**Baseboard on wheels for pupils' model cars**

**Who and why**
- A school-supplies brand sells it, and a contract maker builds it.
- Pupils aged 8 and up add their own motor, battery or solar panel. They need a base that rolls straight from the bag.

**What it is**
- A small flat baseboard with one axle and two tyred wheels, supplied assembled and without a drive.
- The user may add a second, identical axle and wheels later.
- The wheels should look like those of a real lorry.

**Targets**
- 100,000 sets a year. This is a cheap product, and cost comes first.
- Board within 70 x 50 mm.
- Whole car at most 115 mm wide and 50 mm high.
- Mass at most 25 g.
- Carries about 100 g.
- Used indoors, at up to 40 °C.

**What it must work with**
- Stock push-on gears, pulleys and sleeves with bores of 1.9 to 2.05 mm. These must turn the wheels.
- A gear up to 30 mm across and 10 mm wide, on the axle beside the board.
- M2 screws for clips and holders, with at least 15 fixing points.
- Motor leads 1.5 mm thick, already soldered at both ends. They must pass through the board without being unsoldered.

**Handling and safety**
- Pupils take a wheel off and put it back by hand, without tools.
- A wheel stays on under a straight outward pull of 10 N, also when it is held by its tyre.
- No bare metal ends on the assembled car.

**The maker**
- A small plastics and rubber moulding firm.
- The budget covers three small tools at most.
- Assembly is by hand, with a simple bench press.

The designer's answer:

**What the brief comes down to**

The payload is 100 g, or 1 N. With the board's own weight, 1.04 N reaches the supports. That is little, so handling sets most sizes: wheels pulled off and refitted, gears pushed on, screws driven in. The stock gears fix the axle at 2 mm. Three tools mean three moulded shapes at most, so left and right wheels must be alike.

**1. The axle turns with both wheels**

Free wheels on a fixed axle would corner better, but a gear on that axle could not drive them. So both wheels are fast on a rod that turns in the board. The price is that one tyre scrubs in a curve.

**2. The bearings are part of the board**

Separate bearing blocks would mean four more pieces per set and a fourth mould. Instead, four lugs hang from the plate, in two lines 50 mm apart. One line carries the supplied axle and the other waits for the user's. Until then the plain end tips down about 21° and slides on its two empty lugs, whose tips have 1.7 mm corner radii.

**3. Wheels of 41 mm**

- A 30 mm wheel would put a 30 mm gear on the floor.
- Two sets of 50 mm wheels would touch at the 50 mm wheelbase, and would use the whole height limit.
- At 41 mm the gear clears the floor by 20.5 − 15 = 5.5 mm.
- Stretched on its drum, the tyre grows to √(41² + 37² − 35.6²) = 42.2 mm. Two sets then stand 7.8 mm apart.

**4. A 2 x 90 mm rod with one knurl**

Each hub takes 10.2 mm of rod, which leaves 69.6 mm between the hub ends. The lugs span 42 mm, so a gear has 13.8 mm on each side with the board centred. An 80 mm rod would leave only 8.8 mm. A 100 mm rod would fit the width limit, but would lengthen the lever from lug to tyre from 22 to 27 mm.

The rod bends most when all the load sits over one lug and the board has slid 13.8 mm, which brings that lug nearest to mid-span: 1.04 N × 35.9 × 47.3 / 83.2 = 21 N mm. On 0.785 mm³ that is 27 MPa, so unhardened nickel-plated steel is enough. Knurled ends would hold the wheels harder, but would stop stock gears from sliding on.

On a plain rod, gears with bores over 2 mm would slip. So a 3 mm knurl, 2.10 to 2.14 mm over its crests, stands just outside one lug, and is still free in the 2.2 mm bore. It bites at least 2.10 − 2.05 = 0.05 mm, about as much as the nominal hub in section 6. At that hub's pressure and friction, but touching on half its surface, it holds π × 2 × 3 × 16.5 × 0.2 / 2 = 31 N at a radius of 1 mm, or 31 N mm. The tyres slip on the floor at about 1.2 N × 21 mm = 25 N mm. The other side of the rod stays plain, for tight bores down to 1.9 mm.

There are no collars, because a pupil would have to remove them to fit a gear. The hub ends are the side stops. They stand 1.7 mm proud of the tyres, and the lugs 1 mm proud of the board, so the tyres never rub on the plate.

**5. A board of polypropylene**

- **Plate:** it measures 60 x 40 mm and is 1.6 mm thick, or 1.9 mm at its low border. With 1 N in the middle of the 50 mm span, the moment is 12.5 N mm. Across three holes the section is 34 × 1.6² / 6 = 14.5 mm³, which gives 0.9 MPa.
- **Bores:** 2.2 mm for the 2 mm rod, running dry. At a friction of 0.3, the drag is 1.04 × 0.3 × 1 mm = 0.3 N mm, or about 0.015 N at the tread.
- **Fixing points:** twenty 2 mm holes, size for size on an M2 screw.
- **Leads:** a closed hole would mean unsoldering. A 2.1 mm slot runs from the end of the board into a 6.5 mm keyhole, so leads slip in sideways while the axle is out.

**6. A hub that holds, yet comes off by hand**

- **Fit:** the bore is 1.95 mm, held to 1.89 to 1.955 mm. On an h8 rod (1.986 to 2.000 mm) the interference is 0.031 to 0.11 mm.
- **Material:** the tightest pair strains the bore by nearly 6 percent. Polypropylene stands that, while ABS would be past yield.
- **Grip:** only the last 4.5 mm grip. The rest is a slip fit that guides the wheel on square. At an estimated 16.5 MPa and a friction of 0.2, the nominal hub holds π × 2 × 4.2 × 16.5 × 0.2 = 87 N.
- **By hand:** I estimate 60 to 150 N over the whole band. That is too much for a straight pull, but a twist needs only that force × 1 mm / 20.5 mm, or 3 to 7 N at the tread.
- **Safety:** the bore is blind, so it covers the steel end. The rod bottoms in it, which also sets the track.

**7. A light rim that looks like a lorry's**

A solid polypropylene disc of 37 x 10.4 mm weighs 10 g, and two would use most of the 25 g. The rim is therefore a 1 mm drum on a web with ten windows and ten ribs. The web is dished outward. That gives the lorry look, with ten mock studs, and makes room for the deep hub bore. A recess keeps the nose from being a solid lump.

**8. A tyre held by its own stretch**

A natural rubber band with a 35.6 mm bore sits on the 37 mm drum, 3.9 percent stretched, without glue. A 36.2 mm bore would hold only an estimated 6 to 10 N round the drum. The tightest hub needs 150 N × 1 mm / 18.5 mm = 8 N there, so the tyre might slip before the wheel turned. With 1.8 times the stretch it holds about 11 to 18 N, but is harder to push on. A flange at the drum's outer end stops it, and takes the pull when a wheel is drawn off by its tyre.

**Three moulds and what they ask**

- **Board:** injection moulded, parted under the border. One slide on each side forms the lug bores.
- **Rim:** injection moulded in two halves, parted at the flange. The halves shut on each other in the windows, so no slide is needed. The hub's core pin is lapped to size from first shots.
- **Tyre:** compression moulded. The plug draws out of a plain bore, and the hollow band then folds inward, clear of the tread ribs.
- **Draft:** most moulded walls have 1° and ribs 0.6°. The lug bores, the screw holes, the gripping part of the hub and the last 2.5 mm of the tyre seat stay straight, because they are fits.
- **Bought:** only the rod.

**Putting it together**

1. Pass a gauge rod through both pairs of lugs.
2. Push a tyre onto each rim from the drum's open side, rebate first, up to the flange.
3. Stand the first rim on an anvil in its nose recess and press the rod in, knurled end first, until it bottoms.
4. Slide the rod through the two lugs at the slotted end.
5. Press on the second wheel, open side inward, until the rod bottoms.
6. Spin the axle and check for wobble and binding.

To fit a gear, the pupil twists off the wheel at the plain end, slides the gear on and twists the wheel back. A gear that is loose on the plain rod goes on at the knurled end, and is pushed onto the knurl.

**Check against the brief**

- Board within 70 x 50 mm: met, 60 x 42 mm over the lugs.
- Width 115 mm: met, 100.8 mm over the studs.
- Height 50 mm: met, 42.2 mm with the tyres stretched.
- Mass 25 g: met by estimate. The volumes give about 18 g, and I book 20 g until first shots are weighed.
- Payload 100 g: met, with at most 27 MPa in the rod (soft steel yields above 200) and, loaded in its middle, 0.9 MPa in the plate (polypropylene yields at about 20 at 40 °C).
- Gear room: met, 13.8 mm wide and 5.5 mm off the floor.
- Stock gears turn the wheels: open, and to be tested, along with the grip of the hubs. Bores that are loose on the plain rod go on the knurl, which holds an estimated 31 N mm when new but about 10 after creep, while the tyres slip at about 25 N mm. So the knurl must change, as given below. Tighter bores go on the plain side. The knurl's height must be tried with 1.9 mm gears too, since a pupil may push one onto it, and so must its wear in a lug that wanders onto it. The rod costs more than a plain one.
- Rolls from the bag: met on its two wheels, as the bearings drag at most 0.015 N and the tyres grip with over 0.1 N even without payload; the plain end slides.
- Second axle: met, in the spare lugs, with 7.8 mm between the tyres.
- Fixing points: met, twenty, with nuts, since the holes give an M2 thread no bite.
- Soldered leads: met, through a 2.1 mm slot, but the axle must be drawn out first.
- Lorry look: met, with dish, studs and block tread.
- No bare metal ends: met, both are inside blind hubs.
- Three tools: met, for board, rim and tyre.
- Wheels off and on by hand: to be tested. A tyre holds an estimated 11 to 18 N round its drum, and the tightest hub needs 8 N there, so the wheel should turn before the tyre slips. Both figures are estimates, and a twist test on the tightest hubs must bear them out before release.
- 10 N pull: to be tested. I estimate 19 N for the loosest hub after creep at 40 °C. The flange must be tried too, with the wheel held by its tyre.
- Cost: not costed. Prices for the rod, tools and mouldings are needed before release.
- 100,000 sets a year: not shown. Cavities, cycle times and assembly time must be worked out.

**Weak spots, all but one accepted**

- A hand leaning on the car can bend it. With 20 N in its middle the plate sees about 17 MPa. With 20 N over the axle the rod sees, even with the board centred, 10 N × 22 mm / 0.785 mm³ = 280 MPa.
- Creep at 40 °C may leave a third of the hubs' grip (19 of 60 N), and of a plastic gear's on the knurl. At 31 / 3 = 10 N mm such a gear would slip before the tyres do. That one I don't accept: the knurl must grow to about 8 mm, for 10 × 8 / 3 = 27 N mm, and narrower gears need another lock, still to be designed.
- The board wanders sideways until gears or sleeves fill the gaps on both sides.
- With one axle the board slopes and its empty lugs drag.
- There is no brake, so the car rolls away on a slope.

design.py (build123d, millimetres) builds the pieces and their assembly, and ends with product, the parts list, where each made piece names the folder of its shop programs. Its other words: bodies: what moves as one, the first standing still; joins: how the copies of a body hold; joints: a tree, each at 0 in the pose drawn; stops: copies that meet at the end of a range; rolls: how it runs on the floor; order: each copy with the way it comes from, and how far; show: about six seconds of the product at work; along: threaded on before the wire is fixed; carries: the load of its use; yearly: how many are made in a year; spec: the ratings, loads, sizes and flows of such a product; tolerances: datums, sizes and fits that matter, by piece.

FILE: design.py
"""Model car chassis: a perforated baseboard that hangs on one steel axle with two tyred wheels."""

import math

from build123d import *


DRAFT = 1  # moulded walls, degrees
RIB_DRAFT = 0.6

# Axle: a 2 mm hobby axle; push-on gears, pulleys and sleeves go on over either end, loose ones onto the knurl
AXLE_D = 2
AXLE_L = 90
AXLE_CHAMFER = 0.3
KNURL_D = 2.12  # over the crests: bites in a 2.05 mm bore, yet runs free in the lugs
KNURL_L = 3
KNURL_START = 21.3  # from the axle's middle, just outside a lug when the board is centred

# Board; stations count from the slotted end
BOARD_W = 40
BOARD_L = 60
PLATE_T = 1.6
CORNER_R = 1
EDGE_R = 0.2
BORDER_H = 0.3  # low border round the underside
BORDER_W = 1.2
BORDER_DRAFT = 20
BOARD_H = PLATE_T + BORDER_H
HOLE_D = 2  # size for size on an M2 screw or a 2 mm rod
SIDE_ROW_X = 14.3
SIDE_STATIONS = (2.5, 7.5, 17.5, 30, 42.5, 52.5, 57.5)
CENTRE_STATIONS = (25, 30, 35, 40)
KEY_STATION = 12.5
KEY_D = 6.5
KEY_SLOT_W = 2.1
KEY_PAIR_X = 8.3
EJECTOR_D = 4  # ejector marks on the underside
EJECTOR_DEPTH = 0.1
EJECTOR_X = 9
EJECTOR_STATIONS = (5, 21.5, 36.5, 55)

# Lugs: the plain bearings of two axle lines
WHEELBASE = 50
LUG_L = 5
LUG_PROUD = 1
LUG_T = 3  # at the root
LUG_INNER_DRAFT = 5
LUG_ROOT_R = 0.5
LUG_H = 5.2
LUG_TAPER = 6  # degrees a side
LUG_R = 1.7
LUG_BORE = 2.2  # running fit on a 2 mm hobby axle
LUG_LEAD_IN = 0.3  # at the outer mouth, where the slide can form it
LUG_EJECTOR_D = 1.8  # ejector mark on the tip
AXLE_DROP = 2.9  # from the border down to the axle line
LUG_X = BOARD_W / 2 + LUG_PROUD

# Rim; heights count outward from the drum's open side
DRUM_D = 37
DRUM_W = 10.4
DRUM_WALL = 1
FLANGE_D = 38.6  # the tyre stops on this flange at the drum's outer end
FLANGE_W = 1
SEAT_W = 2.5  # straight length of the tyre seat next to the flange; the rest is drafted
LIP_LEAD_IN = 0.3  # a side; leads the tyre onto the drum
LEAD_IN_ANGLE = 30  # to the axis, on the drum's lip and in the tyre
HUB_D = 5.8
HUB_PROUD = 1.6
HUB_EDGE_R = 0.4
HUB_BORE = 1.95  # push fit on a plain 2 mm hobby axle: on and off by hand, with a twist
HUB_BORE_BAND = [-0.06, 0.005]  # so that no hub is loose on the thinnest axle
HUB_BORE_DEPTH = 10.2
HUB_GRIP = 4.5  # the length that grips, at the bore's far end
HUB_GUIDE = 2.02  # the rest of the bore is a slip fit, drafted from this size, that guides the wheel on square
HUB_RAMP = 0.5  # length of the cone from guide to grip
HUB_LEAD_IN = 0.3
WEB_Z = 3.7
WEB_T = 1.3  # along the axis
DISH_SHIFT = 0.4  # the dish's inner face is this much smaller in radius, for an even wall
DISH_D = 32.6  # where the web starts to rise
NOSE_D = 11  # flat top of the dish
NOSE_Z = 12.8
RECESS_D = 3.4  # cores out the hub behind the bore, and takes the anvil when the axle is pushed in
BLEND_R = 0.4  # where the web meets hub and drum
SPOKES = 10  # each with a rib and a stud
SPOKE_W = 2.6  # between the windows
WINDOW_IN_R = 8
WINDOW_OUT_R = 15
WINDOW_CORNER_R = 0.8
RIB_T = 0.8
RIB_Z = 3
RIB_HUB_Z = 1.4  # every second rib rises onto the hub
RIB_HUB_R = 6.5
RIB_DRUM_Z = 2  # all ribs rise onto the drum
RIB_DRUM_R = 15.5
RIB_BLEND_R = 3  # where a rib's edge turns into these rises
STUD_CIRCLE = 8.6
STUD_D = 1.2
STUD_H = 1.2
STUD_DRAFT = 5
STUD_TIP_R = 0.3

# Tyre
TYRE_D = 41
TYRE_W = 10.2
TYRE_STRETCH = 1.4  # its bore is this much under the drum, so that it grips by its own tension
TYRE_LEAD_IN = 0.4  # a side
REBATE_D = 38.8  # in its outer side, round the rim's flange
REBATE_DEPTH = 0.9
REBATE_DRAFT = 10
SHOULDER = 0.2
TREAD_ROWS = 70
TREAD_COLUMNS = 6
COLUMN_PITCH = 1.75
GROOVE_W = 0.4
GROOVE_FLOOR = 0.2
GROOVE_DEPTH = 0.2  # round the tread
CROSS_GROOVE_DEPTH = 0.25
TYRE_BORE_R = (DRUM_D - TYRE_STRETCH) / 2

AXLE_Z = TYRE_D / 2
HUB_X = AXLE_L / 2 - HUB_BORE_DEPTH
RIM_X = HUB_X + HUB_PROUD
TYRE_X = RIM_X + DRUM_W - FLANGE_W + REBATE_DEPTH - TYRE_W / 2
SIDE_PLAY = HUB_X - LUG_X
LEFT_CLOCK = 19  # the wheels are pressed on at any angle
RIGHT_CLOCK = 26


def lean(height, angle=DRAFT):
    """How far a drafted wall leans over its height."""
    return height * math.tan(math.radians(angle))


def along(station):
    """The board's y at a station."""
    return BOARD_L / 2 - station


HOLES = [
    *[(side * SIDE_ROW_X, along(station)) for side in (-1, 1) for station in SIDE_STATIONS],
    *[(0, along(station)) for station in CENTRE_STATIONS],
    *[(side * KEY_PAIR_X, along(KEY_STATION)) for side in (-1, 1)],
]
EJECTORS = [(side * EJECTOR_X, along(station)) for side in (-1, 1) for station in EJECTOR_STATIONS]
LUG_TIP = LUG_L / 2 - lean(LUG_H, LUG_TAPER)

DRUM_IN_R = DRUM_D / 2 - DRUM_WALL
# The web's face toward the board, from the hub out to the drum, as (radius, height)
WEB_INSIDE = [
    (HUB_D / 2 + lean(HUB_PROUD + NOSE_Z - WEB_T, RIB_DRAFT), NOSE_Z - WEB_T),
    (NOSE_D / 2 - DISH_SHIFT, NOSE_Z - WEB_T),
    (DISH_D / 2 - DISH_SHIFT, WEB_Z),
    (DRUM_IN_R - lean(WEB_Z), WEB_Z),
]
FLANGE_Z = DRUM_W - FLANGE_W
BORE_END = HUB_BORE_DEPTH - HUB_PROUD
ON_HUB_END = [(HUB_D + HUB_GUIDE) / 4, 0, -HUB_PROUD]
ON_HUB_GRIP = [HUB_BORE / 2, 0, BORE_END - HUB_GRIP / 2]


def resting_tilt():
    """The board's slope when the round corners of its empty lugs lie on the floor."""
    ahead = WHEELBASE + LUG_TIP - lean(LUG_R, 45 - LUG_TAPER / 2)
    below = LUG_H - LUG_R - AXLE_DROP
    return math.degrees(math.asin((AXLE_Z - LUG_R) / math.hypot(ahead, below)) - math.atan2(below, ahead))


def lug_core(beyond):
    """The bore of a right-hand lug with its lead-in, running on past both faces."""
    bore, mouth = LUG_BORE / 2, LUG_BORE / 2 + LUG_LEAD_IN
    face = LUG_X - lean(AXLE_DROP)
    start = LUG_X - LUG_T - LUG_LEAD_IN
    with BuildPart() as core:
        with BuildSketch(Plane.XY.offset(-AXLE_DROP)) as section:
            Polygon((start, 0), (face + beyond, 0), (face + beyond, mouth), (face, mouth),
                    (face - LUG_LEAD_IN, bore), (start, bore), align=None)
        revolve(section.sketch, Axis((0, 0, -AXLE_DROP), (1, 0, 0)))
    return core.part


def lug():
    """A right-hand lug: it hangs from z = 0, and its root blends into the plate inside the border."""
    inner, in_plate = LUG_X - LUG_T, BOARD_H / 2
    foot = (inner - lean(BORDER_H, LUG_INNER_DRAFT), BORDER_H)
    toe, heel = inner - 2 * LUG_ROOT_R, BOARD_W / 2 - BORDER_W / 2
    top = LUG_L / 2 + lean(in_plate, LUG_TAPER)
    tip_inner, tip_outer = inner + lean(LUG_H, LUG_INNER_DRAFT), LUG_X - lean(LUG_H)
    with BuildPart() as ear:
        with BuildSketch(Plane.YZ) as side:
            Polygon((-top, in_plate), (-LUG_TIP, -LUG_H), (LUG_TIP, -LUG_H), (top, in_plate), align=None)
            fillet(side.vertices().group_by(Axis.Y)[0], LUG_R)
        extrude(amount=BOARD_W)
        with BuildSketch(Plane.XZ) as front:
            Polygon((LUG_X, 0), (heel, 0), (heel, in_plate), (toe, in_plate), (toe, BORDER_H), foot,
                    (tip_inner, -LUG_H), (tip_outer, -LUG_H), align=None)
            fillet(front.vertices().sort_by_distance(foot)[0], LUG_ROOT_R)
        extrude(amount=LUG_L, both=True, mode=Mode.INTERSECT)
        add(lug_core(LUG_LEAD_IN), mode=Mode.SUBTRACT)
        with BuildSketch(Plane.XY.offset(-LUG_H)):
            with Locations(((tip_inner + tip_outer) / 2, 0)):
                Circle(LUG_EJECTOR_D / 2)
        extrude(amount=EJECTOR_DEPTH, mode=Mode.SUBTRACT)
    return ear.part


def underside_recess():
    """The shallow field inside the board's border."""
    with BuildPart() as field:
        with BuildSketch():
            RectangleRounded(BOARD_W - 2 * BORDER_W, BOARD_L - 2 * BORDER_W, CORNER_R / 2)
        extrude(amount=BORDER_H, taper=BORDER_DRAFT)
    return field.part


def make_board():
    """Baseboard: z = 0 under its border, the slotted end toward +y."""
    ear, recess = lug(), underside_recess()
    with BuildPart() as board:
        with BuildSketch():
            RectangleRounded(BOARD_W, BOARD_L, CORNER_R)
        extrude(amount=BOARD_H, taper=DRAFT)
        fillet(board.edges().group_by(Axis.Z)[-1], EDGE_R)
        add(recess, mode=Mode.SUBTRACT)

        # Keyhole and its slot
        with Locations((0, along(KEY_STATION))):
            Cone(KEY_D / 2, KEY_D / 2 + lean(BOARD_H), BOARD_H, align=(Align.CENTER, Align.CENTER, Align.MIN), mode=Mode.SUBTRACT)
        with BuildSketch(Plane.XZ.offset(-along(KEY_STATION))):
            Trapezoid(KEY_SLOT_W + 2 * lean(BOARD_H), BOARD_H, 90 - DRAFT, rotation=180, align=(Align.CENTER, Align.MAX))
        extrude(amount=-KEY_STATION, mode=Mode.SUBTRACT)

        # Mounting holes and ejector marks
        with Locations(*HOLES):
            Hole(HOLE_D / 2, BOARD_H)
        with BuildSketch(Plane.XY.offset(BORDER_H)):
            with Locations(*EJECTORS):
                Circle(EJECTOR_D / 2)
        extrude(amount=EJECTOR_DEPTH, mode=Mode.SUBTRACT)

        # Four lugs
        with GridLocations(0, WHEELBASE, 1, 2):
            with PolarLocations(0, 2):
                add(ear)
    return board.part


def make_axle():
    """Axle: along z, about its middle, the knurl toward -z and drawn as a smooth band over its crests."""
    with BuildPart() as axle:
        Cylinder(AXLE_D / 2, AXLE_L)
        chamfer(axle.edges().filter_by(GeomType.CIRCLE), AXLE_CHAMFER)
        with Locations((0, 0, -KNURL_START - KNURL_L / 2)):
            Cylinder(KNURL_D / 2, KNURL_L)
    return axle.part


def ribs(edge, start_angle):
    """Five drafted radial ribs, between their free edge and the middle of the web."""
    wall = DRUM_IN_R + DRUM_WALL / 2
    web = [(r, z + WEB_T / 2) for r, z in WEB_INSIDE[2:0:-1]]
    with BuildPart() as blades:
        with BuildSketch(Plane.YZ):
            Trapezoid(RIB_T + 2 * lean(NOSE_Z, RIB_DRAFT), NOSE_Z, 90 - RIB_DRAFT, rotation=180, align=(Align.CENTER, Align.MAX))
        extrude(amount=DRUM_D / 2)
        with BuildSketch(Plane.XZ) as side:
            Polygon(*edge, (RIB_DRUM_R, RIB_Z), (DRUM_IN_R, RIB_DRUM_Z), (wall, RIB_DRUM_Z), (wall, WEB_Z + WEB_T / 2), *web, align=None)
            fillet([corner for corner in side.vertices() if math.isclose(corner.Y, RIB_Z)], RIB_BLEND_R)
        extrude(amount=RIB_T, both=True, mode=Mode.INTERSECT)
    return [blades.part.rotate(Axis.Z, start_angle + k * 720 / SPOKES) for k in range(SPOKES // 2)]


def window():
    """The drafted opening between two spokes, lying about +x."""
    half = 180 / SPOKES
    apex = SPOKE_W / 2 / math.sin(math.radians(half))
    near, far = lean(WINDOW_IN_R - apex, half), lean(WINDOW_OUT_R - apex, half)
    with BuildPart() as opening:
        with BuildSketch(Plane.XY.offset(NOSE_Z)) as outline:
            Polygon((WINDOW_IN_R, -near), (WINDOW_OUT_R, -far), (WINDOW_OUT_R, far), (WINDOW_IN_R, near), align=None)
            fillet(outline.vertices(), WINDOW_CORNER_R)
        extrude(amount=WEB_Z - NOSE_Z, taper=DRAFT)
    return opening.part


def stud():
    """A mock wheel stud, standing on z = 0."""
    with BuildPart() as pin:
        Cone(STUD_D / 2, STUD_D / 2 - lean(STUD_H, STUD_DRAFT), STUD_H, align=(Align.CENTER, Align.CENTER, Align.MIN))
        fillet(pin.edges().sort_by(Axis.Z)[-1], STUD_TIP_R)
    return pin.part


def make_rim():
    """Rim: axis z, the drum's open side at z = 0, the dish toward +z."""
    outer, seat_z = DRUM_D / 2, FLANGE_Z - SEAT_W
    lead_in = lean(LIP_LEAD_IN, 90 - LEAD_IN_ANGLE)
    lip = outer - lean(seat_z - lead_in)
    guide, grip_z = HUB_GUIDE / 2, BORE_END - HUB_GRIP
    mouth = guide + lean(HUB_BORE_DEPTH - HUB_GRIP - HUB_RAMP - HUB_LEAD_IN, RIB_DRAFT)
    recess_floor = BORE_END + WEB_T
    in_hub = HUB_D / 2 - DRUM_WALL / 2
    long_ribs = ribs([(in_hub, NOSE_Z - WEB_T / 2), (in_hub, RIB_HUB_Z), (HUB_D / 2, RIB_HUB_Z), (RIB_HUB_R, RIB_Z)], 0)
    short_ribs = ribs([(WINDOW_IN_R, (WEB_Z + NOSE_Z - WEB_T) / 2)], 360 / SPOKES)
    outside = [(DRUM_IN_R, WEB_Z + WEB_T), (DISH_D / 2, WEB_Z + WEB_T), (NOSE_D / 2, NOSE_Z), (RECESS_D / 2, recess_floor)]
    blends = [WEB_INSIDE[0], WEB_INSIDE[-1], *outside]
    opening, pin = window(), stud()
    with BuildPart() as rim:
        with BuildSketch(Plane.XZ) as section:
            Polygon(
                # Blind bore and hub
                (0, BORE_END), (HUB_BORE / 2, BORE_END), (HUB_BORE / 2, grip_z), (guide, grip_z - HUB_RAMP),
                (mouth, HUB_LEAD_IN - HUB_PROUD), (mouth + HUB_LEAD_IN, -HUB_PROUD), (HUB_D / 2, -HUB_PROUD),
                *WEB_INSIDE,
                # Drum: lead-in, tyre seat and flange
                (DRUM_IN_R, 0), (lip - LIP_LEAD_IN, 0), (lip, lead_in), (outer, seat_z), (outer, FLANGE_Z),
                (FLANGE_D / 2, FLANGE_Z), (FLANGE_D / 2, DRUM_W), (DRUM_IN_R, DRUM_W),
                # Dish, nose and recess
                (DRUM_IN_R - lean(DRUM_W - WEB_Z - WEB_T), WEB_Z + WEB_T), (DISH_D / 2, WEB_Z + WEB_T), (NOSE_D / 2, NOSE_Z),
                (RECESS_D / 2, NOSE_Z), (RECESS_D / 2 - lean(NOSE_Z - recess_floor), recess_floor), (0, recess_floor),
                align=None,
            )
            fillet([section.vertices().sort_by_distance(corner)[0] for corner in blends], BLEND_R)
            fillet(section.vertices().sort_by_distance((HUB_D / 2, -HUB_PROUD))[0], HUB_EDGE_R)
        revolve(axis=Axis.Z)
        with PolarLocations(0, SPOKES, 180 / SPOKES):
            add(opening, mode=Mode.SUBTRACT)
        add(long_ribs + short_ribs)
        with Locations((0, 0, NOSE_Z)):
            with PolarLocations(STUD_CIRCLE / 2, SPOKES):
                add(pin)
    return rim.part


def make_tyre():
    """Tyre: axis z, about its middle, the rebate toward +z."""
    outer, half = TYRE_D / 2, TYRE_W / 2
    floor, cross_floor = outer - GROOVE_DEPTH, outer - CROSS_GROOVE_DEPTH
    stop, lead_in = half - REBATE_DEPTH, lean(TYRE_LEAD_IN, 90 - LEAD_IN_ANGLE)
    with BuildPart() as tyre:
        with BuildSketch(Plane.XZ):
            Polygon(
                (TYRE_BORE_R, -half), (outer - SHOULDER, -half), (outer, SHOULDER - half),
                (outer, half - SHOULDER), (outer - SHOULDER, half),
                # Rebate and lead-in
                (REBATE_D / 2 + lean(REBATE_DEPTH, REBATE_DRAFT), half), (REBATE_D / 2, stop),
                (TYRE_BORE_R + TYRE_LEAD_IN, stop), (TYRE_BORE_R, stop - lead_in),
                align=None,
            )
            # Grooves round the tread
            with GridLocations(0, COLUMN_PITCH, 1, TREAD_COLUMNS - 1):
                Polygon((floor, -GROOVE_FLOOR / 2), (outer, -GROOVE_W / 2), (outer, GROOVE_W / 2), (floor, GROOVE_FLOOR / 2),
                        align=None, mode=Mode.SUBTRACT)
        revolve(axis=Axis.Z)

        # Grooves across the tread
        with BuildSketch():
            with PolarLocations(0, TREAD_ROWS, 180 / TREAD_ROWS):
                Polygon((cross_floor, -GROOVE_FLOOR / 2), (outer, -GROOVE_W / 2), (outer, GROOVE_W / 2),
                        (cross_floor, GROOVE_FLOOR / 2), align=None)
        extrude(amount=TYRE_W, both=True, mode=Mode.SUBTRACT)
    return tyre.part


ON_AXLE = Pos(0, 0, AXLE_Z)
BOARD_PLACE = ON_AXLE * Rot(resting_tilt(), 0, 0) * Pos(0, -WHEELBASE / 2, AXLE_DROP)
LEFT, RIGHT = Rot(0, -90, 0), Rot(0, 90, 0)

if __name__ == "__main__":
    board, axle, rim, tyre = make_board(), make_axle(), make_rim(), make_tyre()
    assembly = Compound(children=[
        BOARD_PLACE * board,  # Board-1
        ON_AXLE * RIGHT * axle,  # Axle-1
        ON_AXLE * LEFT * Location((0, 0, RIM_X), (0, 0, LEFT_CLOCK - 90)) * rim,  # Rim-1
        ON_AXLE * RIGHT * Location((0, 0, RIM_X), (0, 0, -RIGHT_CLOCK - 90)) * rim,  # Rim-2
        ON_AXLE * LEFT * Location((0, 0, TYRE_X)) * tyre,  # Tyre-1
        ON_AXLE * RIGHT * Location((0, 0, TYRE_X)) * tyre,  # Tyre-2
    ])

product = {
    "name": "Model car chassis baseboard with axle and wheels",
    "yearly": 100000,
    "pieces": {
        "Board": {"folder": "board", "material": "PP", "finish": "#68e050 plastic"},
        "Axle": {"bought": "hobby axle 2 x 90, nickel-plated steel shaft, h8, with one knurl 3 long, 2.10 to 2.14 across", "material": "steel", "finish": "nickel", "grams": 2.2},
        "Rim": {"folder": "rim", "material": "PP", "finish": "#fcbc10 plastic"},
        "Tyre": {"folder": "tyre", "material": "rubber NR", "finish": "black rubber"},
    },
    "bodies": {
        "chassis": ["Board-1"],
        "wheel set": ["Axle-1", "Rim-1", "Rim-2", "Tyre-1", "Tyre-2"],
    },
    "joins": [
        # Each end is pushed in until it bottoms in its hub; a wheel pulls off by hand, to fit a gear.
        ["Axle-1", "Rim-1", "press"],
        ["Axle-1", "Rim-2", "press"],
        # The tyres are pushed on from the drum's open side, up to the flange, which takes the pull when a wheel is drawn off.
        # They grip by their stretch, and grow by 1.2 mm across; they are drawn as moulded, sunk into the drum
        ["Tyre-1", "Rim-1", "press"],
        ["Tyre-2", "Rim-2", "press"],
    ],
    # Nothing drives the axle. It turns without end, and floats sideways until a hub meets a lug.
    # The board's weight takes up the play in the lugs; the axle is drawn centred in them
    "joints": [
        {"name": "axle", "type": "turn-slide", "on": "chassis", "moves": "wheel set",
         "at": [0, 0, AXLE_Z], "axis": [1, 0, 0], "range": {"slide": [-SIDE_PLAY, SIDE_PLAY]}},
    ],
    "stops": [
        {"joint": "axle.slide", "at": SIDE_PLAY, "between": ["Rim-1", "Board-1"]},
        {"joint": "axle.slide", "at": -SIDE_PLAY, "between": ["Rim-2", "Board-1"]},
    ],
    # It is pushed by hand, and the two empty lugs slide on the floor.
    "rolls": {"along": [0, 1, 0], "wheels": [["axle.turn", "Tyre-1"], ["axle.turn", "Tyre-2"]]},
    "order": [
        {"put": ["Board-1"]},
        {"group": "left wheel and axle", "steps": [
            {"put": ["Rim-1"]},
            {"put": ["Tyre-1"], "from": [1, 0, 0], "travel": 20},
            {"put": ["Axle-1"], "from": [1, 0, 0], "travel": 20},
        ]},
        {"put": ["@left wheel and axle"], "from": [-1, 0, 0], "travel": AXLE_L},
        {"group": "right wheel", "steps": [
            {"put": ["Rim-2"]},
            {"put": ["Tyre-2"], "from": [-1, 0, 0], "travel": 20},
        ]},
        {"put": ["@right wheel"], "from": [1, 0, 0], "travel": 20},
    ],
    "show": [
        {"move": {"roll": 130}, "seconds": 2},
        {"move": {"axle.slide": SIDE_PLAY}, "seconds": 0.6},
        {"move": {"axle.slide": -SIDE_PLAY}, "seconds": 1},
        {"move": {"axle.slide": 0}, "seconds": 0.6},
        {"move": {"roll": 0}, "seconds": 2},
    ],
    "carries": [{"on": ["Board-1"], "newtons": 1}],
    # The hub's core pin is lapped to size from first shots, and the bore is checked with plug gauges.
    "tolerances": {"Rim": {"datums": [ON_HUB_END, ON_HUB_GRIP], "features": [{"at": ON_HUB_GRIP, "size": HUB_BORE_BAND}]}},
    "spec": {"grams": 20, "size": [102, None, 41], "use": "toy"},
}
